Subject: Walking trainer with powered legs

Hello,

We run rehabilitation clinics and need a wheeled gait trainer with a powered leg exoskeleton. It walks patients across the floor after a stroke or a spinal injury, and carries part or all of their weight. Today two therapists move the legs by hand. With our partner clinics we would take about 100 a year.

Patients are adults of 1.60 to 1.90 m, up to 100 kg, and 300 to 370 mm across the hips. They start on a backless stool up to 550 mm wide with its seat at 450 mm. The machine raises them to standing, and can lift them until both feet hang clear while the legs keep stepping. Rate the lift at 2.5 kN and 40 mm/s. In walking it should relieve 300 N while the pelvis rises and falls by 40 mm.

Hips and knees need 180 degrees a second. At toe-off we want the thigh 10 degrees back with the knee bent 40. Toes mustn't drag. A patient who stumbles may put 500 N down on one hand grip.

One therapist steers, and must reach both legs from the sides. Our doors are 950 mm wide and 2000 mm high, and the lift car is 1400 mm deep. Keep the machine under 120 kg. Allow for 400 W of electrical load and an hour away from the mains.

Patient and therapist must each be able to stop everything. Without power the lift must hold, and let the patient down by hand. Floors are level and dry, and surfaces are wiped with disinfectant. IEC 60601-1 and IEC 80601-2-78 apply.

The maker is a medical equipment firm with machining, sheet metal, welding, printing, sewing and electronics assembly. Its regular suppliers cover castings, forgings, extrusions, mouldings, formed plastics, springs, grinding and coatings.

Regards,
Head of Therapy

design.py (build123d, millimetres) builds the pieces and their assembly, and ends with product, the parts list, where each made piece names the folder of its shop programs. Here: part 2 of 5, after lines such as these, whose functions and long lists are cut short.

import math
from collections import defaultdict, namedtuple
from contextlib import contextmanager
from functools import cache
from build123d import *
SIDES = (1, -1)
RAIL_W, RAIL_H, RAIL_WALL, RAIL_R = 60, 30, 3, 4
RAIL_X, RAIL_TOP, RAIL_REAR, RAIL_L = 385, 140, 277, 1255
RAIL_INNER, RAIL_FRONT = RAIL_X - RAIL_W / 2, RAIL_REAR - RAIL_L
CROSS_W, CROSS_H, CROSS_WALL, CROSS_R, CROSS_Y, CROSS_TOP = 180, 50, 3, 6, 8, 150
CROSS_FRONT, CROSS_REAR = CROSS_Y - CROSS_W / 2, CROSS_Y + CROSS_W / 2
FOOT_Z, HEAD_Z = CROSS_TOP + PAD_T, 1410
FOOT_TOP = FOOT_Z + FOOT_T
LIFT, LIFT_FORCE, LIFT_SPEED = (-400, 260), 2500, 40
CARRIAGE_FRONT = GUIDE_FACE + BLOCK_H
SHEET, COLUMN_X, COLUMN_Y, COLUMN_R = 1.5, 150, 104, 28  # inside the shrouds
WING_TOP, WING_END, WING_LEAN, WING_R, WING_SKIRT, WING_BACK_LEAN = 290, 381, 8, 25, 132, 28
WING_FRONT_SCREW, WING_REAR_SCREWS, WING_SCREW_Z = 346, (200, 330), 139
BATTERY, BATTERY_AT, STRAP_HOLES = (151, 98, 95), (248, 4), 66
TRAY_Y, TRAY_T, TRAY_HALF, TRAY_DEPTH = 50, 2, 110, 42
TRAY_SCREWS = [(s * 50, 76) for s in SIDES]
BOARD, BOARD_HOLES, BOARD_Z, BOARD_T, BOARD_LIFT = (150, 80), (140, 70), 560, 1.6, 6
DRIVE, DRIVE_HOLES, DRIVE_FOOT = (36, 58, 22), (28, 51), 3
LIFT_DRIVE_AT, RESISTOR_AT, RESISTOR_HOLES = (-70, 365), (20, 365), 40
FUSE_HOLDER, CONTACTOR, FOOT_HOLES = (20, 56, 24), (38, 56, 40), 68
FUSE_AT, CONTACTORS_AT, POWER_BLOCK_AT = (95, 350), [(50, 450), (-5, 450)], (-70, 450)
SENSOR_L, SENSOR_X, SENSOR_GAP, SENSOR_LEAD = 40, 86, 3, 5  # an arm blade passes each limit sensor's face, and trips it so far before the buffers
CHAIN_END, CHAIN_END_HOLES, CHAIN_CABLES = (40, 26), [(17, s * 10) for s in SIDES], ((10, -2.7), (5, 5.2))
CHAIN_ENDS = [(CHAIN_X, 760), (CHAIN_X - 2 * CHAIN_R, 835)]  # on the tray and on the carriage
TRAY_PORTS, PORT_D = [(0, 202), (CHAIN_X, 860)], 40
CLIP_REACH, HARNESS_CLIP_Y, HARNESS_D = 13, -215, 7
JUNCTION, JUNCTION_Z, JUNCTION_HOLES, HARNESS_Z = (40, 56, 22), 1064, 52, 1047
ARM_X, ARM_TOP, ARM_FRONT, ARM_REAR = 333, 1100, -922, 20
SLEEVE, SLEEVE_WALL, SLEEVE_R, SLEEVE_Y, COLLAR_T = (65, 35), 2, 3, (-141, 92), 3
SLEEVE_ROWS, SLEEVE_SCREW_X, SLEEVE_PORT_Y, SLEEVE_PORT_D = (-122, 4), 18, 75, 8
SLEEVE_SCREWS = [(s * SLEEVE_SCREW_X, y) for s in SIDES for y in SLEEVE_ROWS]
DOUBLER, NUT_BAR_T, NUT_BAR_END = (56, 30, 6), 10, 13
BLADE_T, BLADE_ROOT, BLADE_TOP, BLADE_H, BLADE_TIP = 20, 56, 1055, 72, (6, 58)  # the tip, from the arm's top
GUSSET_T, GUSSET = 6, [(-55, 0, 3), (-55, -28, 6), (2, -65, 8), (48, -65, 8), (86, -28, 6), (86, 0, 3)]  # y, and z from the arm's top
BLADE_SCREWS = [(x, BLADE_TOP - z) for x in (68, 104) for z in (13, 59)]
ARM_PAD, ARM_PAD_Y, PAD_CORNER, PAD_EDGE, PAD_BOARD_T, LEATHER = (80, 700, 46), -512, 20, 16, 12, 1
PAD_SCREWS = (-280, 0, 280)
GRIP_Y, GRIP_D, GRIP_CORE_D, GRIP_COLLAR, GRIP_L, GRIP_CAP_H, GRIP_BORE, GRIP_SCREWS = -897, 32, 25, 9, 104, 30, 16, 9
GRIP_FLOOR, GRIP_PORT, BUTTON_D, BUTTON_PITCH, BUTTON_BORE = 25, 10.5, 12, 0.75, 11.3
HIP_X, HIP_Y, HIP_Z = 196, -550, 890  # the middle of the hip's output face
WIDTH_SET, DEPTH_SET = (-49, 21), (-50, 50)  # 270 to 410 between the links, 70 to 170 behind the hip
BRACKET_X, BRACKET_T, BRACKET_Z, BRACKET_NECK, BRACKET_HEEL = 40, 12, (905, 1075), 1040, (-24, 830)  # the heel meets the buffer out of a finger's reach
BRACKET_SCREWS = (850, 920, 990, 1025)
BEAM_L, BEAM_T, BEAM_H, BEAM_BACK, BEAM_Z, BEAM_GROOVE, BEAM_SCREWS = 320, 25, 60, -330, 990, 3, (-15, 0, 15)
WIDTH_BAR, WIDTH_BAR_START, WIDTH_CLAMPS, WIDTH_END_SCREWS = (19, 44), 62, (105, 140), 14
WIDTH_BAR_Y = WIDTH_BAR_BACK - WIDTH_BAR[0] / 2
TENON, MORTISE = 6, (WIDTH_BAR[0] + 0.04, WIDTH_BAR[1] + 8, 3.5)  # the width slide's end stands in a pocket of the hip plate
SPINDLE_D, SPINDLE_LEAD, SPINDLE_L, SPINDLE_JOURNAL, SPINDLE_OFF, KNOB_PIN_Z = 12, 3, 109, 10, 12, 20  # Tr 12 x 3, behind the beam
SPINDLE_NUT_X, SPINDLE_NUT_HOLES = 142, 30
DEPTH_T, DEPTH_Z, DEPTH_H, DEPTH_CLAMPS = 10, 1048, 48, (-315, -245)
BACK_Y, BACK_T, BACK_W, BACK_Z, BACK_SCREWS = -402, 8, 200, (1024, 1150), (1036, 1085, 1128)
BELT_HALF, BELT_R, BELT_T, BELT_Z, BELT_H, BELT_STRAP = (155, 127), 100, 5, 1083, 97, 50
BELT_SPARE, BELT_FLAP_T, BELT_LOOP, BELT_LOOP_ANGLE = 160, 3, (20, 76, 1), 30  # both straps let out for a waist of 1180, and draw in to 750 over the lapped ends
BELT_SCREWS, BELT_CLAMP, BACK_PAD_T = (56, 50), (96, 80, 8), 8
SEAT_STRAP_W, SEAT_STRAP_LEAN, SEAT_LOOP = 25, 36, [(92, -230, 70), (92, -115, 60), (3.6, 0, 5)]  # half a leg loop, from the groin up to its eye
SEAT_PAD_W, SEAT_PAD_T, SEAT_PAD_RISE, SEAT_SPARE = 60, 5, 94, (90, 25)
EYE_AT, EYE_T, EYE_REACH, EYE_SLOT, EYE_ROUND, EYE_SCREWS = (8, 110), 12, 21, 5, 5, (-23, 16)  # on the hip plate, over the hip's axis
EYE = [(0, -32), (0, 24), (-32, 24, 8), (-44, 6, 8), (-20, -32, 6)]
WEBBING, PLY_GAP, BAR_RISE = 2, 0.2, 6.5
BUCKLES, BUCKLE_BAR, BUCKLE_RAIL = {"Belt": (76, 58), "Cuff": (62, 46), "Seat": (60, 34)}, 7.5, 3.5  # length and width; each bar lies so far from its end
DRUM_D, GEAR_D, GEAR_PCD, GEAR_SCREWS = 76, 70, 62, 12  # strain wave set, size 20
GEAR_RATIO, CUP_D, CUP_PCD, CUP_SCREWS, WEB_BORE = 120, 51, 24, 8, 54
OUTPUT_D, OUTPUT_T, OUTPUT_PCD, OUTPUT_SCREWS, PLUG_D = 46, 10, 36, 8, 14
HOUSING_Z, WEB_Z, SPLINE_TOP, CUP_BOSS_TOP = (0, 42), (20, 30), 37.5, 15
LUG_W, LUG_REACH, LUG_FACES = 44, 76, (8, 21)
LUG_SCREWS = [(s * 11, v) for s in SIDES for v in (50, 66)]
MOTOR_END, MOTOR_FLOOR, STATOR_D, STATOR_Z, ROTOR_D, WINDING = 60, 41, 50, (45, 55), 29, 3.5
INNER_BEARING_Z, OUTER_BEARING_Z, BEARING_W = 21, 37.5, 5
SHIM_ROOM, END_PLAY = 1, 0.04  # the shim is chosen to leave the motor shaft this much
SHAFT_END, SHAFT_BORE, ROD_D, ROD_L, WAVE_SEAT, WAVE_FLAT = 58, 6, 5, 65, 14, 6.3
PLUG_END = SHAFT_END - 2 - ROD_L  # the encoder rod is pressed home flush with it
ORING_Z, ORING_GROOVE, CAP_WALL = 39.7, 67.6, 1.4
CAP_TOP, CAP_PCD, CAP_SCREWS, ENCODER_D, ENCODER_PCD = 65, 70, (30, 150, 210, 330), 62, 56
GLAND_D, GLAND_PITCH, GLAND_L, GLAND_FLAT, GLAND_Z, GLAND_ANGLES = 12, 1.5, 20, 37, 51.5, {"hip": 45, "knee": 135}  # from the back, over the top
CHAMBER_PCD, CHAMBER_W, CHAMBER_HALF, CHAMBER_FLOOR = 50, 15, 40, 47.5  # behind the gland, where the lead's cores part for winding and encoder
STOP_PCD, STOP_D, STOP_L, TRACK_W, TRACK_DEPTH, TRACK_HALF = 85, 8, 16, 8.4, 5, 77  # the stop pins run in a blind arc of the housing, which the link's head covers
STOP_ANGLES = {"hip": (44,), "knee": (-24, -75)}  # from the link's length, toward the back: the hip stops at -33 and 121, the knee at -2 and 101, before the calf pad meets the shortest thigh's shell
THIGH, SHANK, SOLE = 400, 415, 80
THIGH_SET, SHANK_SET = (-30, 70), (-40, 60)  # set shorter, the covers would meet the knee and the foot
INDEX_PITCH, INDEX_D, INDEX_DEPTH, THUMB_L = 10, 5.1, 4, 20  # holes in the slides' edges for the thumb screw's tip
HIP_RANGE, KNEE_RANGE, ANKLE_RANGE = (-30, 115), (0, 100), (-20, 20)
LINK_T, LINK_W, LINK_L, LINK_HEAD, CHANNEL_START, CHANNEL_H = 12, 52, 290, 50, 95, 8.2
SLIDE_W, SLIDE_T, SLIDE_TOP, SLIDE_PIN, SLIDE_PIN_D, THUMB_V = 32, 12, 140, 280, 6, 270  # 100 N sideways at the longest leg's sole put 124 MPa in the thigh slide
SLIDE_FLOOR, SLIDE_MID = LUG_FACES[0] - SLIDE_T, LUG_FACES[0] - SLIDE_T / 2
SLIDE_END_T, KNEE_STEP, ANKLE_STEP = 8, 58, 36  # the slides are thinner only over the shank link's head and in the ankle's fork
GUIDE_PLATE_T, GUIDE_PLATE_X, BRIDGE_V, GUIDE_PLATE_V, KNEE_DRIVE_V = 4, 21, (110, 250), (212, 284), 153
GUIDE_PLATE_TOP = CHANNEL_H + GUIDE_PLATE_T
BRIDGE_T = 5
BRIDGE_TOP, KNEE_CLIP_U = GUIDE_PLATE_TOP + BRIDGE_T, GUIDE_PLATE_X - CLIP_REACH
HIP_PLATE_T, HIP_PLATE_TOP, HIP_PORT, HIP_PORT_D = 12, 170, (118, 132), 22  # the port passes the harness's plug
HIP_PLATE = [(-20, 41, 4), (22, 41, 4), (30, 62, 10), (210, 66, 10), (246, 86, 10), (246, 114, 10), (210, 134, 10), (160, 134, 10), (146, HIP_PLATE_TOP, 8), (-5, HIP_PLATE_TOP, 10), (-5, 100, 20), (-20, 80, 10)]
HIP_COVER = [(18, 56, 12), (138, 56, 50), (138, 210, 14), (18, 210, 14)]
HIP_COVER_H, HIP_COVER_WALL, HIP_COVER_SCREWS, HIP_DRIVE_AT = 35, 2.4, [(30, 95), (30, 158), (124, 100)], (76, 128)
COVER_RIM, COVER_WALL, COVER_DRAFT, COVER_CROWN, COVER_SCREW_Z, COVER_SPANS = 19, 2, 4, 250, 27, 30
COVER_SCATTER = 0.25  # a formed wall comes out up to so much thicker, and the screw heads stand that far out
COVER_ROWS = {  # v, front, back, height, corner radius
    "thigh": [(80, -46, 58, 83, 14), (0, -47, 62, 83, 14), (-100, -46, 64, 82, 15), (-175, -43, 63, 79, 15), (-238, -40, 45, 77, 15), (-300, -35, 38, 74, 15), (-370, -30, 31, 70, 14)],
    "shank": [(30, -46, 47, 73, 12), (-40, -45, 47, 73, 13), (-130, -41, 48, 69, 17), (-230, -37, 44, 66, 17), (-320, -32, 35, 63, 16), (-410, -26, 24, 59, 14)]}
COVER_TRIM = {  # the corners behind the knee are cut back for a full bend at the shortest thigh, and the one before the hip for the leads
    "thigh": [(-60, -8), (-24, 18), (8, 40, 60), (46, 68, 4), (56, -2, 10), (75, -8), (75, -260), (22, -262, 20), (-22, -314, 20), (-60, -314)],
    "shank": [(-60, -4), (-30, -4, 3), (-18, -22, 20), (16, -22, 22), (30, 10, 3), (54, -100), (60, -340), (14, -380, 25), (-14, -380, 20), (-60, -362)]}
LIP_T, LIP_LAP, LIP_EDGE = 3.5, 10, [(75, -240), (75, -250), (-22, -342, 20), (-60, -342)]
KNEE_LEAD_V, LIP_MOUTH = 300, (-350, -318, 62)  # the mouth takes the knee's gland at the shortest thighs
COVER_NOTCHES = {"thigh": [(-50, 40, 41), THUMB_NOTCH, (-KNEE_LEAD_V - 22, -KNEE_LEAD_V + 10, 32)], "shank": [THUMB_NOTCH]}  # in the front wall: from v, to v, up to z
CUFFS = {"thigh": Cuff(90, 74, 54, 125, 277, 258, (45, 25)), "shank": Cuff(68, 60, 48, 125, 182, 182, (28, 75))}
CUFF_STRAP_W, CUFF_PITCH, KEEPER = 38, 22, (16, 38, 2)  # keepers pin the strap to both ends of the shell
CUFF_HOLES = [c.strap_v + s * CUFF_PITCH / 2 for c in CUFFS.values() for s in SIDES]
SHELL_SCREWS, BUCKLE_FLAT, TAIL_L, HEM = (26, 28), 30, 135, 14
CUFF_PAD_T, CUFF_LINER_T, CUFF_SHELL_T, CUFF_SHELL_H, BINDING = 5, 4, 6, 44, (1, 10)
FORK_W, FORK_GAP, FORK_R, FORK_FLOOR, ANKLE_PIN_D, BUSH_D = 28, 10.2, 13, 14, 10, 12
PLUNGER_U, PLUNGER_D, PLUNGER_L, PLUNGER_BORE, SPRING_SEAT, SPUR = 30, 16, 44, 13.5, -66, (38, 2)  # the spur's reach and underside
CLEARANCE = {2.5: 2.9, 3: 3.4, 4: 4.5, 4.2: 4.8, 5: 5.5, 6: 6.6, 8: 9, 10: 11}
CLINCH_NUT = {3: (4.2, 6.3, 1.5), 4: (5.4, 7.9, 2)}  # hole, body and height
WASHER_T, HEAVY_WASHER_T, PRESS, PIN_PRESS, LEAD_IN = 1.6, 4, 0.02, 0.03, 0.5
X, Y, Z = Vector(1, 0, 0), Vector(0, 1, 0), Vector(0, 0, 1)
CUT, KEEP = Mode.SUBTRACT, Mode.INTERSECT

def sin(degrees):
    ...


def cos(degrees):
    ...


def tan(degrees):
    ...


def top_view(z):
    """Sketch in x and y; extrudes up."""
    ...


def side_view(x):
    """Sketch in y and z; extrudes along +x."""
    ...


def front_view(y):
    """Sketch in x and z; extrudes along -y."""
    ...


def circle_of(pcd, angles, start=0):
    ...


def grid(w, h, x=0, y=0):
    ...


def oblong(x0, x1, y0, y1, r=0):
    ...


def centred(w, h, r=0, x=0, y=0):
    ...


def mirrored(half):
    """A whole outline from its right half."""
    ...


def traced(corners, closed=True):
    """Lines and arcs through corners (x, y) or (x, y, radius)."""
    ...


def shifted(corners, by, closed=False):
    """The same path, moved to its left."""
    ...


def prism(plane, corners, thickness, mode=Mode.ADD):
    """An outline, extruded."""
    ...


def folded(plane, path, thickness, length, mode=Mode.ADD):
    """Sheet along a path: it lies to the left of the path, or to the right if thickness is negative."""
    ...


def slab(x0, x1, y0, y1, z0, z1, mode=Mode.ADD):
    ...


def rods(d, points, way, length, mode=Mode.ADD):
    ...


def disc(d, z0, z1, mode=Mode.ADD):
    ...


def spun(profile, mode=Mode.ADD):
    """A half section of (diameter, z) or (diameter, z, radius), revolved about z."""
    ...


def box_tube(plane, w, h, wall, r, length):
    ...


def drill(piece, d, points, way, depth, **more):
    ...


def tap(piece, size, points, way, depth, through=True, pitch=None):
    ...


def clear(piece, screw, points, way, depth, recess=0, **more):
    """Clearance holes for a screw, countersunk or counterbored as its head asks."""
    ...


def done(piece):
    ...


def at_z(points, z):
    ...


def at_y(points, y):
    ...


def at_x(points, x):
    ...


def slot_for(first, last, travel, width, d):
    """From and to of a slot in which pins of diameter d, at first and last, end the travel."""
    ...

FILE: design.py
def wing_path():
    """The inside of a battery housing, from the front skirt over the top."""
    top = WING_TOP - SHEET
    return [(CROSS_FRONT, WING_SKIRT), (CROSS_FRONT, top, WING_R), (CROSS_REAR - WING_BACK_LEAN, top, WING_R), (CROSS_REAR, CROSS_TOP + 12, 2), (CROSS_REAR, WING_SKIRT)]


def wing_end(side):
    """The leaning end of a battery housing; z points outward."""
    return Plane((side * WING_END, 0, RAIL_TOP + 1), Y * side, (side * cos(WING_LEAN), 0, sin(WING_LEAN)))


def battery_housing(side):
    with BuildPart() as p:
        folded(side_view(COLUMN_X + SHEET), wing_path(), SHEET, 260)
        split(bisect_by=wing_end(1), keep=Keep.BOTTOM)
        slab(RAIL_INNER - 1, 420, -120, 120, 100, RAIL_TOP + 1, CUT)
        prism(front_view(0), [(100, 100), (335, 100), (303, WING_SKIRT), (285, CROSS_TOP, 10), (100, CROSS_TOP)], 120, CUT)
        if side < 0:
            mirror(about=Plane.YZ, mode=Mode.REPLACE)
        clear(p, "ISO7380 M4x6", [(side * WING_FRONT_SCREW, CROSS_FRONT - SHEET, WING_SCREW_Z)], Y, SHEET)
        clear(p, "ISO7380 M4x6", [(side * x, CROSS_REAR + SHEET, WING_SCREW_Z) for x in WING_REAR_SCREWS], -Y, SHEET)
    return done(p)


def end_panel(side):
    """Lies under z = 0 with its lip up; the lip leans as the housing's end does."""
    lean = Vector(0, -sin(WING_LEAN), cos(WING_LEAN))

    def outline(by, bottom):
        path = shifted(wing_path(), by)
        path = [(path[0][0], bottom), *path[1:3], (*path[3][:2], 10), (path[4][0], bottom)]
        return Face(Wire(traced([(-side * c[0], (c[1] - RAIL_TOP - 1) / cos(WING_LEAN), *c[2:]) for c in path])))

    with BuildPart() as p:
        extrude(outline(SHEET, RAIL_TOP + 1), 4, dir=-Z)
        chamfer(p.faces().sort_by(Axis.Z)[0].edges(), 1.5)
        extrude(outline(-0.1, RAIL_TOP + 3), 10, dir=(0, -lean.Y, lean.Z))
        extrude(outline(-2.5, RAIL_TOP + 5.4), 10, dir=(0, -lean.Y, lean.Z), mode=CUT)
    return done(p)


@cache
def make_left_battery_housing():
    return battery_housing(1)


@cache
def make_right_battery_housing():
    return battery_housing(-1)


@cache
def make_left_end_panel():
    return end_panel(1)


@cache
def make_right_end_panel():
    return end_panel(-1)


@cache
def make_battery_strap():
    end, half, top, foot = BATTERY[0] / 2 + 0.4, BATTERY[1] / 2 + 0.4, BATTERY[2], STRAP_HOLES + 9
    with BuildPart() as p:
        folded(side_view(-15), [(-foot, 0), (-half, 0, 2 * SHEET), (-half, top, SHEET), (half, top, SHEET), (half, 0, 2 * SHEET), (foot, 0)], SHEET, 30)
        folded(front_view(12), [(-end, top - 20), (-end, top, SHEET), (end, top, SHEET), (end, top - 20)], SHEET, 24)
        clear(p, "ISO7380 M5x12", [(0, s * STRAP_HOLES, SHEET) for s in SIDES], -Z, SHEET)
    return done(p)


def limit_sensors():
    """x and z of the low and the high one."""
    return [(SENSOR_X, BLADE_TOP - BLADE_H + LIFT[0] + SENSOR_LEAD), (SENSOR_X, BLADE_TOP + LIFT[1] - SENSOR_LEAD)]


@cache
def make_electronics_tray():
    rim, face = TRAY_Y + TRAY_DEPTH, TRAY_Y + TRAY_T
    with BuildPart() as p:
        folded(side_view(-70), [(rim, HEAD_Z), (TRAY_Y, HEAD_Z, 2 * TRAY_T), (TRAY_Y, FOOT_TOP, 2 * TRAY_T), (rim, FOOT_TOP)], TRAY_T, 140)
        folded(top_view(300), [(-TRAY_HALF, rim - 12), (-TRAY_HALF, TRAY_Y, 2 * TRAY_T), (TRAY_HALF, TRAY_Y, 2 * TRAY_T), (TRAY_HALF, rim - 12)], TRAY_T, 1030)
        for z in (965, 1105, 1245):  # above the energy chain, which runs on plain sheet
            prism(front_view(face), centred(140, 120, 15, y=z), TRAY_T, CUT)
        drill(p, PORT_D, at_y(TRAY_PORTS, face), -Y, TRAY_T)
        drill(p, 4.2, at_y(grid(*BOARD_HOLES, y=BOARD_Z), face), -Y, TRAY_T)
        drill(p, 12.2, at_y(limit_sensors(), face), -Y, TRAY_T)
        upright = [(RESISTOR_AT, RESISTOR_HOLES), *((at, FOOT_HOLES) for at in (FUSE_AT, *CONTACTORS_AT))]
        feet = [(x, z + s * pitch / 2) for (x, z), pitch in upright for s in SIDES] + [(POWER_BLOCK_AT[0] + s * JUNCTION_HOLES / 2, POWER_BLOCK_AT[1]) for s in SIDES]
        drill(p, CLINCH_NUT[3][0], at_y(grid(*DRIVE_HOLES, *LIFT_DRIVE_AT) + feet, TRAY_Y), Y, TRAY_T)
        drill(p, CLINCH_NUT[4][0], [(CHAIN_ENDS[0][0] - x, face, CHAIN_ENDS[0][1] + z) for x, z in CHAIN_END_HOLES], -Y, TRAY_T)
        clear(p, "ISO7380 M5x10", at_z(TRAY_SCREWS, FOOT_TOP + TRAY_T), -Z, TRAY_T)
        clear(p, "ISO7380 M5x10", at_z(TRAY_SCREWS, HEAD_Z - TRAY_T), Z, TRAY_T)
    return done(p)


@cache
def make_main_board():
    with BuildPart() as p:
        prism(top_view(0), centred(*BOARD, 3), BOARD_T)
        drill(p, 3.2, at_z(grid(*BOARD_HOLES), BOARD_T), -Z, BOARD_T, screw="ISO7380 M3x6")
    return done(p)


# ======================================================================== arms
@cache
def make_arm_blade():
    end, waist, low = ARM_X - SLEEVE[0] / 2 - GUSSET_T, COLUMN_X + 28, BLADE_TOP - BLADE_H
    with BuildPart() as p:
        prism(front_view(BLADE_T / 2), [(BLADE_ROOT, low, 5), (waist, low, 30), (end, ARM_TOP - BLADE_TIP[1]), (end, ARM_TOP - BLADE_TIP[0]), (waist, BLADE_TOP, 30), (BLADE_ROOT, BLADE_TOP, 5)], BLADE_T)
        drill(p, CLEARANCE[8], at_y(BLADE_SCREWS, BLADE_T / 2), -Y, BLADE_T)
    return done(p)


@cache
def make_arm_gusset():
    """Spreads the arm's moment along the sleeve's wall: 1000 N on one grip put 65 MPa in it."""
    with BuildPart() as p:
        prism(side_view(-GUSSET_T / 2), GUSSET, GUSSET_T)
    return done(p)


@cache
def make_arm_sleeve():
    with BuildPart() as p:
        box_tube(front_view(SLEEVE_Y[1]), *SLEEVE, SLEEVE_WALL, SLEEVE_R, SLEEVE_Y[1] - SLEEVE_Y[0])
        drill(p, CLEARANCE[6], at_z(SLEEVE_SCREWS, -SLEEVE[1] / 2), Z, SLEEVE_WALL)
        drill(p, SLEEVE_PORT_D, [(0, SLEEVE_PORT_Y, -SLEEVE[1] / 2)], Z, SLEEVE_WALL)
    return done(p)


@cache
def make_sleeve_doubler():
    """Welded under the sleeve's floor, it leads the beam's push at the lip, and the screws' pull at the tail, into the side walls."""
    with BuildPart() as p:
        prism(top_view(-DOUBLER[2]), centred(*DOUBLER[:2], 5), DOUBLER[2])
        clear(p, "ISO10642 M6x20", [(s * SLEEVE_SCREW_X, 0, -DOUBLER[2]) for s in SIDES], Z, DOUBLER[2])
    return done(p)


@cache
def make_arm_nut_bar():
    """Lies in the beam from wall to wall, and clamps its floor to the sleeve's."""
    half, (front, rear) = RAIL_W / 2 - RAIL_R, SLEEVE_ROWS
    with BuildPart() as p:
        prism(top_view(0), oblong(-half, half, front - NUT_BAR_END, rear + NUT_BAR_END, 4), NUT_BAR_T)
        prism(top_view(0), oblong(NUT_BAR_T - half, half - NUT_BAR_T, front + NUT_BAR_END, rear - NUT_BAR_END, 8), NUT_BAR_T, CUT)
        tap(p, 6, at_z(SLEEVE_SCREWS, 0), Z, NUT_BAR_T)
    return done(p)


@cache
def make_sleeve_collar():
    with BuildPart() as p:
        prism(top_view(0), centred(RAIL_W + 6, RAIL_H + 6, 3), COLLAR_T)
        prism(top_view(0), centred(RAIL_W + 0.5, RAIL_H + 0.5, RAIL_R), COLLAR_T, CUT)
    return done(p)


@cache
def make_arm_beam():
    """The top lies at z = 0."""
    grip = [(s * GRIP_SCREWS, GRIP_Y) for s in SIDES]
    pad = [(-14, ARM_PAD_Y + y) for y in PAD_SCREWS[::2]] + [(14, ARM_PAD_Y + y) for y in PAD_SCREWS[::2]]
    with BuildPart() as p:
        box_tube(Plane((0, ARM_REAR, -RAIL_H / 2), X, -Y), RAIL_W, RAIL_H, RAIL_WALL, RAIL_R, ARM_REAR - ARM_FRONT)
        drill(p, 11, at_z(grip + pad, -RAIL_H), Z, RAIL_WALL)  # screws and driver pass here
        clear(p, "ISO4762 M4x12", at_z(grip, -RAIL_WALL), Z, RAIL_WALL)
        clear(p, "TAPPING 4.2x13", at_z(pad, -RAIL_WALL), Z, RAIL_WALL)
        drill(p, SLEEVE_PORT_D, [(0, GRIP_Y, 0)], -Z, RAIL_WALL)
        drill(p, CLEARANCE[6], at_z(SLEEVE_SCREWS, -RAIL_H), Z, RAIL_WALL)
    return done(p)


@cache
def cushion(inset, bottom):
    with BuildPart() as p:
        prism(top_view(bottom), centred(ARM_PAD[0] - 2 * inset, ARM_PAD[1] - 2 * inset, PAD_CORNER - inset), ARM_PAD[2] - inset - bottom)
        fillet(p.edges().group_by(Axis.Z)[-1], PAD_EDGE - inset)
    return p.part


@cache
def make_pad_board():
    with BuildPart() as p:
        prism(top_view(0), centred(ARM_PAD[0] - 2 * LEATHER, ARM_PAD[1] - 2 * LEATHER, PAD_CORNER - LEATHER), PAD_BOARD_T)
        drill(p, 3, at_z(grid(28, 2 * PAD_SCREWS[-1]), 0), Z, PAD_BOARD_T)
    return done(p)


@cache
def make_pad_foam():
    with BuildPart() as p:
        add(cushion(LEATHER, PAD_BOARD_T))
    return done(p)


@cache
def make_pad_cover():
    with BuildPart() as p:
        add(cushion(0, 0))
        add(cushion(LEATHER, -10), mode=CUT)
    return done(p)


@cache
def make_grip_core():
    with BuildPart() as p:
        spun([(GRIP_PORT, 0), (GRIP_D - 1, 0), (GRIP_D, 0.5), (GRIP_D, GRIP_COLLAR), (GRIP_CORE_D, GRIP_COLLAR), (GRIP_CORE_D, GRIP_L - 1), (GRIP_CORE_D - 2, GRIP_L),
              (GRIP_BORE + 1, GRIP_L), (GRIP_BORE, GRIP_L - LEAD_IN), (GRIP_BORE, GRIP_L - 12), (GRIP_BORE - 1, GRIP_L - 12), (GRIP_BORE - 1, GRIP_FLOOR), (GRIP_PORT, GRIP_FLOOR)])
        tap(p, 4, [(s * GRIP_SCREWS, 0, 0) for s in SIDES], Z, 11, through=False)
    return done(p)


@cache
def make_grip_sleeve():
    with BuildPart() as p:
        disc(GRIP_D, 0, GRIP_L - GRIP_COLLAR)
        disc(GRIP_CORE_D, 0, GRIP_L - GRIP_COLLAR, CUT)
    return done(p)


@cache
def make_grip_cap():
    spigot = GRIP_BORE + 2 * PRESS
    with BuildPart() as p:
        spun([(BUTTON_BORE, -10), (spigot - 1, -10), (spigot, -9), (spigot, 0), (GRIP_D + 2, 0), (GRIP_D + 2, GRIP_CAP_H, 8), (BUTTON_BORE, GRIP_CAP_H)])
        tap(p, BUTTON_D, [(0, 0, GRIP_CAP_H)], -Z, 12, through=False, pitch=BUTTON_PITCH)
    return done(p)


# ======================================================================== pelvis
@cache
def make_pelvis_bracket():
    low, top, end = *BRACKET_Z, BEAM_Z - BEAM_H / 2
    with BuildPart() as p:
        prism(side_view(-BRACKET_T / 2), [(CARRIAGE_FRONT, BRACKET_HEEL[1]), (CARRIAGE_FRONT, BRACKET_NECK), (-140, BRACKET_NECK, 20), (-180, top, 20), (BEAM_BACK, top, 6), (BEAM_BACK, end), (-125, low, 100),
                                          (BRACKET_HEEL[0], low, 10), (*BRACKET_HEEL, 2)], BRACKET_T)
        # No window lies where the bracket passes the panel.
        prism(side_view(-BRACKET_T / 2), oblong(-92, -24, low + 22, BRACKET_NECK - 24, 14), BRACKET_T, CUT)
        prism(side_view(-BRACKET_T / 2), [(-122, low + 22, 12), (-122, BRACKET_NECK - 24, 12), (-190, top - 40, 12), (-190, low + 40, 12)], BRACKET_T, CUT)
        prism(side_view(-BRACKET_T / 2), [(-208, low + 44, 10), (-208, top - 46, 10), (-298, top - 46, 10), (-298, end + 14, 10)], BRACKET_T, CUT)
        tap(p, 6, [(0, CARRIAGE_FRONT, z) for z in BRACKET_SCREWS], -Y, 17, through=False)
        tap(p, 6, [(0, BEAM_BACK, BEAM_Z + z) for z in BEAM_SCREWS], Y, 17, through=False)
        tap(p, 8, [(BRACKET_T / 2, y, DEPTH_Z) for y in DEPTH_CLAMPS], -X, BRACKET_T)
        tap(p, 4, [(0, HARNESS_CLIP_Y, top)], -Z, 10, through=False)
    return done(p)


@cache
def make_pelvis_beam():
    """The origin is the middle of the back face."""
    floor = BEAM_GROOVE - BEAM_T
    with BuildPart() as p:
        prism(front_view(0), centred(BEAM_L, BEAM_H, 4), BEAM_T)
        prism(front_view(floor), centred(BEAM_L + 2, WIDTH_BAR[1] + 0.2), BEAM_GROOVE, CUT)
        clear(p, "ISO4762 M6x30", [(s * BRACKET_X, floor, z) for s in SIDES for z in BEAM_SCREWS], Y, -floor, recess=6.5)
        tap(p, 8, [(s * x, floor, 0) for s in SIDES for x in WIDTH_CLAMPS], Y, -floor)
        tap(p, 5, at_y(grid(2 * SPINDLE_NUT_X, SPINDLE_NUT_HOLES), 0), -Y, 13, through=False)
    return done(p)


@cache
def make_width_slide():
    end = HIP_X + LUG_FACES[1] + TENON
    with BuildPart() as p:
        prism(front_view(WIDTH_BAR[0] / 2), [(WIDTH_BAR_START, -WIDTH_BAR[1] / 2, 5), (end, -WIDTH_BAR[1] / 2), (end, WIDTH_BAR[1] / 2), (WIDTH_BAR_START, WIDTH_BAR[1] / 2, 5)], WIDTH_BAR[0])
        prism(front_view(WIDTH_BAR[0] / 2), oblong(*slot_for(*WIDTH_CLAMPS, WIDTH_SET, 8.6, 8)), WIDTH_BAR[0], CUT)
        tap(p, 8, [(end, 0, s * WIDTH_END_SCREWS) for s in SIDES], -X, 22, through=False)
    return done(p)


@cache
def make_depth_slide():
    low, top = DEPTH_Z - DEPTH_H / 2, DEPTH_Z + DEPTH_H / 2
    start, end, *_ = slot_for(*DEPTH_CLAMPS, DEPTH_SET, 9, 8)
    with BuildPart() as p:
        prism(side_view(-DEPTH_T / 2), [(BACK_Y, low), (end + 14, low, 10), (end + 14, top, 10), (BACK_Y + 70, top, 30), (BACK_Y + 24, BACK_Z[1] - 10, 10), (BACK_Y, BACK_Z[1] - 10)], DEPTH_T)
        prism(side_view(-DEPTH_T / 2), oblong(start, end, DEPTH_Z - 4.5, DEPTH_Z + 4.5, 4.5), DEPTH_T, CUT)
        tap(p, 5, [(0, BACK_Y, z) for z in BACK_SCREWS], Y, 12, through=False)
    return done(p)


@cache
def make_back_plate():
    with BuildPart() as p:
        prism(front_view(0), oblong(-BACK_W / 2, BACK_W / 2, *BACK_Z, 25), BACK_T)
        for x in (-75, 0, 75):
            prism(front_view(0), oblong(x - 13, x + 13, BACK_Z[0] + 22, BACK_Z[1] - 22, 10), BACK_T, CUT)
        clear(p, "ISO10642 M5x16", [(s * (BRACKET_X + (BRACKET_T + DEPTH_T) / 2), -BACK_T, z) for s in SIDES for z in BACK_SCREWS], Y, BACK_T)
        clear(p, "ISO7380 M5x20", at_y(grid(*BELT_SCREWS, y=BELT_Z), 0), -Y, BACK_T)
    return done(p)


def ring_path(half_x, half_y, r, gap=1):
    """A rounded ring that opens in the middle of its -y side, anticlockwise."""
    return mirrored([(gap / 2, -half_y), (half_x, -half_y, r), (half_x, half_y, r)])


def threaded(path, kind, spare):
    """A strap's path that starts under a buckle's middle, now led round the buckle's bar and back along itself by the spare length."""
    start, corner, onward = (Vector(c[0], c[1]) for c in path[:3])
    along, after = (corner - start).normalized(), (onward - corner).normalized()
    out, bend = (along * along.dot(after) - after).normalized(), along.get_angle(after)
    at = lambda x, z, *radius: (*tuple(start + along * x + out * z)[:2], *radius)
    bar, loop, ply = BUCKLES[kind][0] / 2 - BUCKLE_BAR, 2 * WEBBING, 2 * WEBBING + PLY_GAP
    flat, r = (corner - start).length - path[1][2] * tan(bend / 2), path[1][2] + ply
    beyond = bar + loop + spare - flat
    turn = min(bend, math.degrees(beyond / r))
    reach = r * tan(turn / 2)
    run = reach + beyond - r * math.radians(turn) + 1
    tail = [at(flat + reach + run * cos(turn), ply - run * sin(turn)), at(flat + reach, ply, r)] if beyond > 0 else [at(bar + loop + spare, ply)]
    return [*tail, at(bar + loop, ply, WEBBING), at(bar + loop, BAR_RISE + loop, loop), at(bar - loop, BAR_RISE + loop, loop), at(bar - loop, 0, loop), *path[1:]]


def buckled(path, kind, spares):
    """Both ends of a strap that goes right round."""
    return threaded(threaded(path, kind, spares[0])[::-1], kind, spares[1])[::-1]


def front_path(half_x, half_y, r, end):
    return [(-half_x, end), (-half_x, -half_y, r), (half_x, -half_y, r), (half_x, end)]


@cache
def make_waist_belt():
    with BuildPart() as p:
        folded(top_view(-BELT_H / 2), ring_path(*BELT_HALF, BELT_R), BELT_T, BELT_H)
        drill(p, 6, at_y(grid(*BELT_SCREWS), BELT_HALF[1]), -Y, BELT_T)
    return done(p)


@cache
def make_belt_strap():
    """One on each end of the belt, sewn on at its rear end only, and drawn tight through its half of the buckle."""
    with BuildPart() as p:
        folded(top_view(-BELT_STRAP / 2), threaded([*ring_path(*BELT_HALF, BELT_R, 0)[:2], (BELT_HALF[0], BELT_HALF[1] - BELT_R)], "Belt", BELT_SPARE), -WEBBING, BELT_STRAP)
    return done(p)


@cache
def make_belt_flap():
    """Sewn inside the belt's right end, it pads the gap when the straps are let out."""
    x, y, r = (size - BELT_T for size in (*BELT_HALF, BELT_R))
    with BuildPart() as p:
        folded(top_view(-BELT_H / 2), [(-x, r - y + 1), (-x, -y, r), (x - r, -y)], BELT_FLAP_T, BELT_H)
    return done(p)


@cache
def make_belt_loop():
    """Sewn on the belt at y = 0, it keeps a strap and its spare length in place."""
    (width, height, t), rise = BELT_LOOP, 2 * (WEBBING + PLY_GAP)
    foot = BELT_STRAP / 2 + rise + 2
    with BuildPart() as p:
        folded(side_view(-width / 2), [(y, z, *r) for z, y, *r in mirrored([(-height / 2, 0), (-foot, 0, 2 * t), (rise - foot, -rise, t)])], t, width)
    return done(p)


@cache
def make_belt_binding():
    with BuildPart() as p:
        folded(top_view(-BINDING[1] / 2), [*ring_path(*BELT_HALF, BELT_R)[:2], (BELT_HALF[0], BELT_HALF[1] - BELT_R)], -BINDING[0], BINDING[1])
    return done(p)


def seat_buckle():
    """The middle of a leg loop's front run, and the way down it."""
    low, top = (Vector(-x, y) for x, y, _ in SEAT_LOOP[1:])
    return (low + top) / 2, (low - top).normalized()


@cache
def make_seat_strap():
    """A leg loop: it hangs in the eye on a hip plate, passes under the groin, and is shut and shortened at its buckle. The two carry the wearer in pure tension."""
    at, corners = tuple(seat_buckle()[0])[:2], mirrored(SEAT_LOOP)
    with BuildPart() as p:
        folded(top_view(-SEAT_STRAP_W / 2), buckled([at, *corners[4:], *corners[:4], at], "Seat", SEAT_SPARE), -WEBBING, SEAT_STRAP_W)
    return done(p)


@cache
def make_seat_pad():
    half, bottom, r = SEAT_LOOP[0]
    with BuildPart() as p:
        folded(top_view(-SEAT_PAD_W / 2), front_path(half, -bottom, r, bottom + SEAT_PAD_RISE), SEAT_PAD_T, SEAT_PAD_W)
    return done(p)


def eye_slot():
    """Where the leg loop bears in its eye; y runs up the loop."""
    return Pos(-EYE_REACH, 0, 0) * Rot(0, 0, -SEAT_STRAP_LEAN)

@cache
def make_harness_eye():
    """The face at x = 0 lies on the hip plate."""
    half = (SEAT_STRAP_W + EYE_SLOT + 1) / 2
    with BuildPart() as p:
        prism(top_view(-EYE_T / 2), EYE, EYE_T)
        prism(Plane(eye_slot()).offset(-EYE_T / 2), oblong(-half, half, 0, EYE_SLOT, EYE_SLOT / 2), EYE_T, CUT)
        fillet([edge for face in p.faces().filter_by(Plane.XY) for edge in face.inner_wires()[0].edges()], EYE_ROUND)  # the webbing lies on a round bar
        tap(p, 6, [(0, y, 0) for y in EYE_SCREWS], -X, 15, through=False)
    return done(p)


@cache
def make_belt_clamp():
    with BuildPart() as p:
        prism(front_view(0), centred(*BELT_CLAMP[:2], 10), BELT_CLAMP[2])
        tap(p, 5, at_y(grid(*BELT_SCREWS), 0), -Y, BELT_CLAMP[2])
    return done(p)


@cache
def make_back_pad():
    with BuildPart() as p:
        prism(front_view(0), centred(BELT_CLAMP[0] + 24, BACK_Z[1] - BACK_Z[0], 25), BACK_PAD_T)
    return done(p)


# ======================================================================== joint module
def gear_holes(z, start=0):
    return at_z(circle_of(GEAR_PCD, GEAR_SCREWS, start), z)


@cache
def make_joint_housing():
    with BuildPart() as p:
        disc(2 * LINK_HEAD, HOUSING_Z[0], LUG_FACES[0])
        slab(-LINK_HEAD, LINK_HEAD, DRUM_D / 2 + 2, LINK_HEAD, HOUSING_Z[0], LUG_FACES[0], CUT)  # room for the thigh slide
        disc(DRUM_D, *HOUSING_Z)
        with BuildSketch(top_view(LUG_FACES[0])) as lug:
            Circle(DRUM_D / 2)
            with Locations((0, LUG_REACH / 2)):
                RectangleRounded(LUG_W, LUG_REACH, 6)
            fillet([v for v in lug.vertices() if abs(math.hypot(v.X, v.Y) - DRUM_D / 2) < 0.01 and abs(abs(v.X) - LUG_W / 2) < 0.01], 5.5)
        extrude(amount=LUG_FACES[1] - LUG_FACES[0])
        with BuildSketch(top_view(HOUSING_Z[0])):
            SlotArc(Edge.make_three_point_arc(*map(stop_at, (-TRACK_HALF, 0, TRACK_HALF))), TRACK_W)
        extrude(amount=TRACK_DEPTH, mode=CUT)
        disc(WEB_BORE, *HOUSING_Z, CUT)
        disc(GEAR_D, HOUSING_Z[0], WEB_Z[0], CUT)
        disc(GEAR_D, WEB_Z[1], HOUSING_Z[1], CUT)
        drill(p, CLEARANCE[3], gear_holes(WEB_Z[1]), -Z, WEB_Z[1] - WEB_Z[0])
        tap(p, 6, at_z(LUG_SCREWS, LUG_FACES[1]), -Z, LUG_FACES[1] - LUG_FACES[0])
        spun([(0, HOUSING_Z[1] - LEAD_IN), (GEAR_D, HOUSING_Z[1] - LEAD_IN), (GEAR_D + 2 * LEAD_IN, HOUSING_Z[1]), (0, HOUSING_Z[1])], CUT)
        spun([(0, HOUSING_Z[0] + LEAD_IN), (GEAR_D, HOUSING_Z[0] + LEAD_IN), (GEAR_D + 2 * LEAD_IN, HOUSING_Z[0]), (0, HOUSING_Z[0])], CUT)
    return done(p)


@cache
def motor_housing_blank():
    spigot, groove, shoulder = GEAR_D - 0.05, ORING_GROOVE, HOUSING_Z[1] + 0.2
    seat, seat_end = 21 + PRESS, OUTER_BEARING_Z + BEARING_W + SHIM_ROOM  # the 6801 bears the wave generator's outward thrust through the shim, the 6800 its inward thrust
    with BuildPart() as p:
        spun([(22, SPLINE_TOP), (spigot - 1, SPLINE_TOP), (spigot, SPLINE_TOP + LEAD_IN), (spigot, ORING_Z - 1), (groove, ORING_Z - 1), (groove, ORING_Z + 1), (spigot, ORING_Z + 1), (spigot, shoulder),
              (DRUM_D, shoulder), (DRUM_D, MOTOR_END), (STATOR_D + 1, MOTOR_END), (STATOR_D, MOTOR_END - LEAD_IN), (STATOR_D, STATOR_Z[0]), (STATOR_D - 2, STATOR_Z[0]), (STATOR_D - 2, seat_end + 1),
              (18, seat_end + 1), (18, seat_end), (seat, seat_end), (seat, SPLINE_TOP + LEAD_IN)])
    return p.part


@cache
def make_motor_housing():
    with BuildPart() as p:
        add(motor_housing_blank())
        spun([(26, MOTOR_FLOOR), (STATOR_D - 2, MOTOR_FLOOR), (STATOR_D - 2, STATOR_Z[0]), (26, STATOR_Z[0])], CUT)  # room for the winding
        with BuildSketch(top_view(CHAMBER_FLOOR)):
            SlotArc(Edge.make_three_point_arc(*circle_of(CHAMBER_PCD, (90 - CHAMBER_HALF, 90, 90 + CHAMBER_HALF))), CHAMBER_W)
        extrude(amount=MOTOR_END - CHAMBER_FLOOR, mode=CUT)
        slab(-DRUM_D / 2, DRUM_D / 2, GLAND_FLAT, DRUM_D, SPLINE_TOP, MOTOR_END, CUT)
        drill(p, CLEARANCE[3], gear_holes(MOTOR_END, 180 / GEAR_SCREWS), -Z, MOTOR_END - SPLINE_TOP, recess=(6, 16), screw="ISO4762 M3x30")
        tap(p, 2.5, at_z(circle_of(CAP_PCD, CAP_SCREWS) + circle_of(ENCODER_PCD, 2), MOTOR_END), -Z, 7, through=False)
        tap(p, GLAND_D, [(0, GLAND_FLAT, GLAND_Z)], -Y, GLAND_FLAT - STATOR_D / 2 + 1, pitch=GLAND_PITCH)
    return done(p)


@cache
def motor_shaft_blank():
    bell, top, wave, journal = INNER_BEARING_Z, INNER_BEARING_Z + BEARING_W, WAVE_SEAT + 2 * PRESS, 12 + PRESS / 2
    with BuildPart() as p:
        spun([(20, bell), (22, bell), (23, bell + LEAD_IN), (23, WEB_Z[1]), (wave, WEB_Z[1]), (wave, OUTER_BEARING_Z - LEAD_IN), (wave - 1, OUTER_BEARING_Z), (journal, OUTER_BEARING_Z),
              (journal, STATOR_Z[1] + 0.5), (11, STATOR_Z[1] + 1), (10, STATOR_Z[1] + 1), (10, SHAFT_END - 0.3), (9.4, SHAFT_END), (SHAFT_BORE, SHAFT_END),
              (SHAFT_BORE, top + 1), (16, top + 1), (16, top), (19 - PRESS / 2, top), (19 - PRESS / 2, bell + LEAD_IN)])
    return p.part


@cache
def make_motor_shaft():
    with BuildPart() as p:
        add(motor_shaft_blank())
        slab(WAVE_FLAT, WAVE_SEAT, -WAVE_SEAT, WAVE_SEAT, WEB_Z[1], OUTER_BEARING_Z, CUT)  # drives the wave generator
    return done(p)


@cache
def make_output_plug():
    """Pilots link and flexspline on the output ring, and carries the motor shaft's inner bearing and the encoder rod."""
    loose, tight, top, bore = PLUG_D - 0.04, PLUG_D + PRESS, INNER_BEARING_Z + BEARING_W, ROD_D - PRESS
    with BuildPart() as p:
        spun([(bore, PLUG_END), (loose - 1, PLUG_END), (loose, PLUG_END + LEAD_IN), (loose, 0), (tight, 0.5), (tight, CUP_BOSS_TOP), (15, CUP_BOSS_TOP), (15, CUP_BOSS_TOP + 2), (12.4, CUP_BOSS_TOP + 2),
              (12.4, INNER_BEARING_Z), (10 - PRESS, INNER_BEARING_Z), (10 - PRESS, top - LEAD_IN), (9, top), (bore, top)])
    return done(p)


@cache
def make_end_cap():
    with BuildPart() as p:
        spun([(ENCODER_D + 1, MOTOR_END), (DRUM_D, MOTOR_END), (DRUM_D, MOTOR_END + 2.5), (ENCODER_D + 3, MOTOR_END + 2.5), (ENCODER_D + 3, CAP_TOP - 1), (ENCODER_D + 1, CAP_TOP),
              (0, CAP_TOP), (0, CAP_TOP - CAP_WALL), (ENCODER_D + 1, CAP_TOP - CAP_WALL)])
        clear(p, "ISO7380 M2.5x8", at_z(circle_of(CAP_PCD, CAP_SCREWS), MOTOR_END + 2.5), -Z, 2.5)
    return done(p)


@cache
def make_encoder_board():
    """Its parts stand on top, and face the motor."""
    with BuildPart() as p:
        disc(ENCODER_D, 0, BOARD_T)
        drill(p, 2.7, at_z(circle_of(ENCODER_PCD, 2), 0), Z, BOARD_T, screw="ISO7380 M2.5x6")
    return done(p)


# ======================================================================== links
def stop_at(angle):
    return STOP_PCD / 2 * sin(angle), -STOP_PCD / 2 * cos(angle)


def guide_screws(rows, z):
    return [(s * GUIDE_PLATE_X, -v, z) for s in SIDES for v in rows]


@cache
def make_link():
    """The upper part of a thigh or a shank, on either side."""
    with BuildPart() as p:
        with BuildSketch(top_view(-LINK_T)) as outline:
            Circle(LINK_HEAD)
            with Locations((0, -LINK_L / 2)):
                RectangleRounded(LINK_W, LINK_L, 4)
            fillet([v for v in outline.vertices() if abs(math.hypot(v.X, v.Y) - LINK_HEAD) < 0.01 and abs(abs(v.X) - LINK_W / 2) < 0.01], 25)
        extrude(amount=LINK_T - 1)
        disc(OUTPUT_D, -1, 0)
        prism(top_view(-1), [(-LINK_W / 2, -LINK_L, 4), (LINK_W / 2, -LINK_L, 4), (LINK_W / 2, -CHANNEL_START), (-LINK_W / 2, -CHANNEL_START)], CHANNEL_H + 1)
        prism(top_view(SLIDE_FLOOR), mirrored([(SLIDE_W / 2 + 0.1, -LINK_L), (SLIDE_W / 2 + 0.1, -CHANNEL_START - 4, 8.5)]), CHANNEL_H - SLIDE_FLOOR, CUT)
        drill(p, PLUG_D, [(0, 0, 0)], -Z, LINK_T, reamed=True)
        stops = {s * abs(a) for pair in STOP_ANGLES.values() for a in pair for s in SIDES}
        drill(p, STOP_D - PIN_PRESS, at_z(map(stop_at, sorted(stops)), -1), -Z, LINK_T - 1, reamed=True)
        drill(p, SLIDE_PIN_D - PIN_PRESS, [(0, -SLIDE_PIN, SLIDE_FLOOR)], -Z, LINK_T + SLIDE_FLOOR, reamed=True)
        cuffs = [(0, -v) for v in CUFF_HOLES] + [hole for c in CUFFS.values() for hole in grid(*SHELL_SCREWS, y=-c.strap_v)]
        tap(p, 5, at_z(cuffs, SLIDE_FLOOR), -Z, LINK_T + SLIDE_FLOOR)
        tap(p, 4, guide_screws(BRIDGE_V + GUIDE_PLATE_V, CHANNEL_H), -Z, 10, through=False)
        clear(p, "ISO10642 M5x20", at_z(circle_of(OUTPUT_PCD, OUTPUT_SCREWS), -LINK_T), Z, LINK_T)
        for s in SIDES:
            tap(p, 5, [(s * LINK_W / 2, -THUMB_V, SLIDE_MID)], X * -s, (LINK_W - SLIDE_W) / 2 - 0.1)
    return done(p)


@cache
def make_guide_plate():
    with BuildPart() as p:
        prism(top_view(CHANNEL_H), oblong(-LINK_W / 2, LINK_W / 2, -LINK_L, -CHANNEL_START, 4), GUIDE_PLATE_T)
        clear(p, "ISO4762 M4x12", guide_screws(GUIDE_PLATE_V, GUIDE_PLATE_TOP), -Z, GUIDE_PLATE_T)
        drill(p, CLEARANCE[4], guide_screws(BRIDGE_V, GUIDE_PLATE_TOP), -Z, GUIDE_PLATE_T)
        tap(p, 3, at_z(grid(*DRIVE_HOLES, y=-KNEE_DRIVE_V), GUIDE_PLATE_TOP), -Z, GUIDE_PLATE_T)
    return done(p)


def length_slot(length, travel):
    start, end, *across = slot_for(length - SLIDE_PIN, length - SLIDE_PIN, (-travel[1], -travel[0]), SLIDE_PIN_D + 0.6, SLIDE_PIN_D)
    prism(top_view(SLIDE_FLOOR), oblong(across[0], across[1], start, end, across[2]), SLIDE_T, CUT)


def index_holes(piece, length, travel):
    """In both edges, so that one slide serves both legs."""
    rows = [length - THUMB_V + step for step in range(travel[0], travel[1] + 1, INDEX_PITCH)]
    for s in SIDES:
        drill(piece, INDEX_D, [(s * SLIDE_W / 2, v, SLIDE_MID) for v in rows], X * -s, INDEX_DEPTH, through=False, flat=True)


@cache
def make_thigh_slide():
    """The origin is the knee."""
    with BuildPart() as p:
        prism(top_view(SLIDE_FLOOR), mirrored([(LUG_W / 2, DRUM_D / 2 + 3, 4), (LUG_W / 2, LUG_REACH - 6, 4), (SLIDE_W / 2, LUG_REACH + 1, 6), (SLIDE_W / 2, THIGH - SLIDE_TOP, 5)]), SLIDE_T)
        length_slot(THIGH, THIGH_SET)
        slab(-LUG_W, LUG_W, 0, KNEE_STEP, SLIDE_FLOOR, 0, CUT)
        clear(p, "ISO10642 M6x20", at_z(LUG_SCREWS[::2], 0), Z, SLIDE_END_T)
        clear(p, "ISO10642 M6x25", at_z(LUG_SCREWS[1::2], SLIDE_FLOOR), Z, SLIDE_T)
        index_holes(p, THIGH, THIGH_SET)
    return done(p)


@cache
def make_shank_slide():
    """The origin is the ankle. Each wing lands on the fork's floor at one end of the ankle's range, and the plunger bears under the spur behind."""
    a = ANKLE_RANGE[1]
    wing = lambda along, depth: (depth * sin(a) + along * cos(a), along * sin(a) - depth * cos(a))
    with BuildPart() as p:
        root, top, heel = [wing(5, FORK_FLOOR - 0.5), wing(7, FORK_FLOOR)], (SLIDE_W / 2, SHANK - SLIDE_TOP, 8), wing(14, FORK_FLOOR)
        front = [*root, (*wing(25, FORK_FLOOR), 1.5), (*wing(25, 6), 3), (SLIDE_W / 2, 18, 12), top]
        rear = [*root, (*heel, 1), (heel[0], SPUR[1], 5.5), (*SPUR, 2), (SPUR[0], SPUR[1] + 8, 4), (SLIDE_W / 2, 24, 12), top]
        keel = (0, -(FORK_FLOOR - 0.5) / cos(a), FORK_FLOOR - 0.5)
        prism(top_view(SLIDE_FLOOR), [keel, *rear, *mirrored(front)[len(front):]], SLIDE_T)
        for s in SIDES:
            slab(-SPUR[0], SPUR[0], -ANKLE_STEP, ANKLE_STEP, SLIDE_MID + s * SLIDE_END_T / 2, SLIDE_MID + s * SLIDE_T / 2, CUT)
        length_slot(SHANK, SHANK_SET)
        drill(p, BUSH_D, [(0, 0, SLIDE_MID + SLIDE_END_T / 2)], -Z, SLIDE_END_T, reamed=True)
        index_holes(p, SHANK, SHANK_SET)
    return done(p)


@cache
def make_hip_plate(side):
    """In the leg's u and v. Countersunk heads at the drive and the mortise at the width slide leave no play when the hip's torque reverses."""
    on_top = lambda points: [(side * u, v, HIP_PLATE_T) for u, v in points]
    bar_u, bar_v = WIDTH_BAR_Y - HIP_Y, BEAM_Z - HIP_Z
    with BuildPart() as p:
        prism(top_view(0), HIP_PLATE, HIP_PLATE_T)
        prism(top_view(0), centred(*MORTISE, bar_u, bar_v), TENON, CUT)
        if side < 0:
            mirror(about=Plane.YZ, mode=Mode.REPLACE)
        clear(p, "ISO10642 M6x20", on_top(LUG_SCREWS), -Z, HIP_PLATE_T)
        clear(p, "ISO4762 M8x25", on_top((bar_u, bar_v + s * WIDTH_END_SCREWS) for s in SIDES), -Z, HIP_PLATE_T - TENON)
        clear(p, "ISO10642 M6x25", on_top((EYE_AT[0], EYE_AT[1] + v) for v in EYE_SCREWS), -Z, HIP_PLATE_T)
        drill(p, CLEARANCE[3], on_top(HIP_COVER_SCREWS), -Z, HIP_PLATE_T)
        drill(p, HIP_PORT_D, on_top([HIP_PORT]), -Z, HIP_PLATE_T)
        drill(p, SPINDLE_JOURNAL + 0.2, on_top([(BEAM_BACK + SPINDLE_OFF - HIP_Y, bar_v)]), -Z, HIP_PLATE_T)
        tap(p, 3, on_top(grid(*DRIVE_HOLES, *HIP_DRIVE_AT)), -Z, HIP_PLATE_T)
    return done(p)


@cache
def make_hip_cover_back():
    """Shuts the hip cover above the hip plate. The origin is the middle of its lower edge."""
    (back, top, r), (front, *_) = HIP_COVER[2:]
    with BuildPart() as p:
        prism(top_view(-COVER_WALL), mirrored([((back - front) / 2, 0.3), ((back - front) / 2, top - HIP_PLATE_TOP, r)]), COVER_WALL)
    return done(p)


def hip_cover(side):
    with BuildPart() as p:
        prism(top_view(0), HIP_COVER, HIP_COVER_H)
        chamfer(p.faces().sort_by(Axis.Z)[-1].edges(), 6)
        with BuildPart(mode=CUT) as room:
            prism(top_view(0), shifted(HIP_COVER, HIP_COVER_WALL, True), HIP_COVER_H - HIP_COVER_WALL)
            chamfer(room.faces().sort_by(Axis.Z)[-1].edges(), 4.6)
        rods(10, at_z(HIP_COVER_SCREWS, 0), Z, HIP_COVER_H - 2)
        slab(44, 84, 50, 62, 0, 28, CUT)  # the leads to hip and knee leave here
        if side < 0:
            mirror(about=Plane.YZ, mode=Mode.REPLACE)
        drill(p, 4, [(side * u, v, 0) for u, v in HIP_COVER_SCREWS], Z, 7, through=False)
    return done(p)


@cache
def make_left_hip_cover():
    return hip_cover(1)


@cache
def make_right_hip_cover():
    return hip_cover(-1)


# ======================================================================== leg covers
def cover_row(limb, v):
    """Front, back, height and corner radius at v, on curves that never overshoot the rows."""
    rows = COVER_ROWS[limb]
    rates = [[(q - p) / (b[0] - a[0]) for p, q in zip(a, b)] for a, b in zip(rows, rows[1:])]
    slopes = [rates[0], *([2 * p * q / (p + q) if p * q > 0 else 0 for p, q in zip(a, b)] for a, b in zip(rates, rates[1:])), rates[-1]]
    k = min(sum(r[0] > v for r in rows[1:]), len(rows) - 2)
    h = rows[k + 1][0] - rows[k][0]
    t = (v - rows[k][0]) / h
    return [(1 + 2 * t) * (1 - t) ** 2 * a + t * (1 - t) ** 2 * h * p + t * t * (3 - 2 * t) * b + t * t * (t - 1) * h * q for a, b, p, q in zip(rows[k], rows[k + 1], slopes[k], slopes[k + 1])][1:]


def cover_section(limb, v, inset, foot):
    """Two drafted walls, two corners and a crown."""
    front, back, top, r = cover_row(limb, v)
    crown = math.degrees(math.asin(((back - front) / 2 * cos(COVER_DRAFT) - r - (top - COVER_CROWN - COVER_RIM) * sin(COVER_DRAFT)) / (COVER_CROWN - r))) - COVER_DRAFT
    corner = lambda a: ((COVER_CROWN - r) * sin(crown) + (r - inset) * sin(a), top - COVER_CROWN + (COVER_CROWN - r) * cos(crown) + (r - inset) * cos(a))
    wall = corner(90 - COVER_DRAFT)
    half = [(wall[0] + (wall[1] - foot) * sin(COVER_DRAFT) / cos(COVER_DRAFT), foot), wall, corner((crown + 90 - COVER_DRAFT) / 2), corner(crown)]
    q = [Vector((front + back) / 2 + u, v, z) for u, z in [*half, (0, top - inset), *mirrored(half)[4:]]]
    return Wire([Edge.make_line(q[0], q[1]), *(Edge.make_three_point_arc(*q[k:k + 3]) for k in (1, 3, 5)), Edge.make_line(q[7], q[8]), Edge.make_line(q[8], q[0])])


@cache
def cover_body(limb, inset, foot):
    first, last = COVER_ROWS[limb][0][0], COVER_ROWS[limb][-1][0]
    return Solid.make_loft([cover_section(limb, first + (last - first) * k / COVER_SPANS, inset, foot) for k in range(COVER_SPANS + 1)])


def cover_screw(limb, v, wall, side=1):
    """A screw's place on the front wall (0) or the back wall (1), and its way in."""
    out, lean = 2 * wall - 1, sin(COVER_DRAFT) / cos(COVER_DRAFT)
    u, slope = cover_row(limb, v)[wall], cover_row(limb, v + 0.5)[wall] - cover_row(limb, v - 0.5)[wall]
    return Vector(side * (u - out * (COVER_SCREW_Z - COVER_RIM) * lean), v, COVER_SCREW_Z), Vector(-side * out, out * slope, -lean).normalized()


def leg_cover(limb, side):
    with BuildPart() as p:
        add(cover_body(limb, 0, COVER_RIM))
        add(cover_body(limb, COVER_WALL, COVER_RIM - 8), mode=CUT)
        prism(top_view(0), COVER_TRIM[limb], 100, KEEP)
        for start, end, top in COVER_NOTCHES[limb]:
            prism(side_view(-60), oblong(start, end, 0, top, 4), 35, CUT)
        if side < 0:
            mirror(about=Plane.YZ, mode=Mode.REPLACE)
        for v in BRIDGE_V:
            for wall in (0, 1):
                at, way = cover_screw(limb, -v, wall, side)
                clear(p, "ISO7380 M3x6", [at], way, COVER_WALL)
    return done(p)


@cache
def make_knee_lip(side):
    """Flush with the thigh cover, and bonded inside its end by a lap."""
    seam = COVER_TRIM["thigh"][-4:]
    lap = shifted(seam, -LIP_LAP)
    with BuildPart() as p:
        add(cover_body("thigh", 0, COVER_RIM))
        add(cover_body("thigh", LIP_T, COVER_RIM - 8), mode=CUT)
        prism(top_view(0), [*LIP_EDGE, (LIP_EDGE[-1][0], LIP_EDGE[0][1])], 100, KEEP)
        prism(top_view(0), [*lap, (lap[-1][0], 0), (lap[0][0], 0)], 100, CUT)
        with BuildPart(mode=CUT):
            prism(top_view(0), [*shifted(seam, COVER_SCATTER), (seam[-1][0], 0), (seam[0][0], 0)], 100)
            add(cover_body("thigh", COVER_WALL + 0.05, COVER_RIM - 8), mode=CUT)
        for _, end, top in (COVER_NOTCHES["thigh"][-1], LIP_MOUTH):
            prism(side_view(-60), oblong(LIP_MOUTH[0], end, 0, top, 4), 40, CUT)
        if side < 0:
            mirror(about=Plane.YZ, mode=Mode.REPLACE)
    return done(p)


def cover_bridge(limb, v, side):
    """Two ears on a bar across the guide plate; each ear lies flat on a wall of the cover."""
    walls = [cover_screw(limb, -v, wall, side) for wall in (0, 1)]
    with BuildPart() as p:
        slab(walls[0][0].X, walls[1][0].X, -v - 7, -v + 7, GUIDE_PLATE_TOP, BRIDGE_TOP)
        for at, way in walls:
            slab(at.X, at.X + math.copysign(11, way.X), -v - 7, -v + 7, BRIDGE_TOP, COVER_SCREW_Z + 6)
        for at, way in walls:
            split(bisect_by=Plane(at + way * (COVER_WALL + 0.05), z_dir=way))
        clear(p, "ISO4762 M4x16", guide_screws([v], BRIDGE_TOP), -Z, BRIDGE_T)
        for at, way in walls:
            drill(p, 4, [at + way * (COVER_WALL + 0.05)], way, 6.5, through=False)
    return done(p)


@cache
def make_leg_cover(limb, side):
    return leg_cover(limb, side)


@cache
def make_cover_bridge(limb, row, side):
    return cover_bridge(limb, BRIDGE_V[row], side)


# ======================================================================== cuffs; z runs along the leg, y backward, and the link lies at +x
def keeper_holes(limb, way, outward):
    """Beside the link (X) or behind the leg (Y), so far outside the pad."""
    c = CUFFS[limb]
    return [way * ((c.width if way == X else c.depth) + outward) + Z * (s * CUFF_PITCH / 2) for s in SIDES]


def cuff_path(limb, gap=1):
    """Pad, liner and strap all part at the buckle: before the thigh, and inside the shank, whose front swings open as a flap."""
    c = CUFFS[limb]
    x, y = (c.width, c.depth) if limb == "thigh" else (c.depth, c.width)
    path = mirrored([(gap / 2, -y), (x, -y, x - BUCKLE_FLAT), (x, y, c.radius)])
    return path if limb == "thigh" else [(y, -x, *r) for x, y, *r in path]


@cache
def make_cuff_shell(limb):
    """Ends behind the leg, 102 from the link at most. Only strap and pad go round the inner side, and draw in on a slimmer leg."""
    c = CUFFS[limb]
    x, y = c.width + WEBBING, c.depth + WEBBING
    with BuildPart() as p:
        folded(top_view(-CUFF_SHELL_H / 2), [(x, -LINK_W / 2), (x, y, c.radius + WEBBING), (c.radius - c.width, y)], -CUFF_SHELL_T, CUFF_SHELL_H)
        clear(p, "ISO10642 M5x12", at_x(grid(*SHELL_SCREWS), x), X, CUFF_SHELL_T)  # metal on metal, under the strap
        drill(p, CLEARANCE[5], keeper_holes(limb, X, WEBBING), X, CUFF_SHELL_T)
        tap(p, 5, keeper_holes(limb, Y, WEBBING), Y, CUFF_SHELL_T)
    return done(p)


@cache
def make_strap_keeper():
    with BuildPart() as p:
        prism(top_view(0), centred(*KEEPER[:2], 4), KEEPER[2])
        clear(p, "ISO7380 M5x16", [(0, s * CUFF_PITCH / 2, KEEPER[2]) for s in SIDES], -Z, KEEPER[2])
    return done(p)


@cache
def make_cuff_pad(limb):
    c = CUFFS[limb]
    with BuildPart() as p:
        folded(top_view(-c.height / 2), cuff_path(limb), CUFF_PAD_T, c.height)
        for way in (X, Y, -X) if limb == "thigh" else (X, Y):  # the keepers lie sunk in these windows, on either leg
            prism(Plane((0, 0, c.v - c.strap_v), Z.cross(way), way), centred(KEEPER[0] + 2, KEEPER[1] + 2, 4), c.depth + 1, CUT)
        if limb == "shank":  # and the shin plate's rivets in this one
            prism(front_view(0), centred(22, 12, 3), c.depth + 1, CUT)
    return done(p)


@cache
def make_cuff_liner(limb):
    """Covers the keepers, and comes out to be washed."""
    c = CUFFS[limb]
    with BuildPart() as p:
        folded(top_view(-c.height / 2), shifted(cuff_path(limb), CUFF_PAD_T), CUFF_LINER_T, c.height)
    return done(p)


@cache
def make_cuff_binding(limb):
    """The tape along a pad's edge; only its outer fold is drawn"""
    c = CUFFS[limb]
    with BuildPart() as p:
        folded(top_view(-BINDING[1] / 2), cuff_path(limb), -BINDING[0], BINDING[1])
    return done(p)
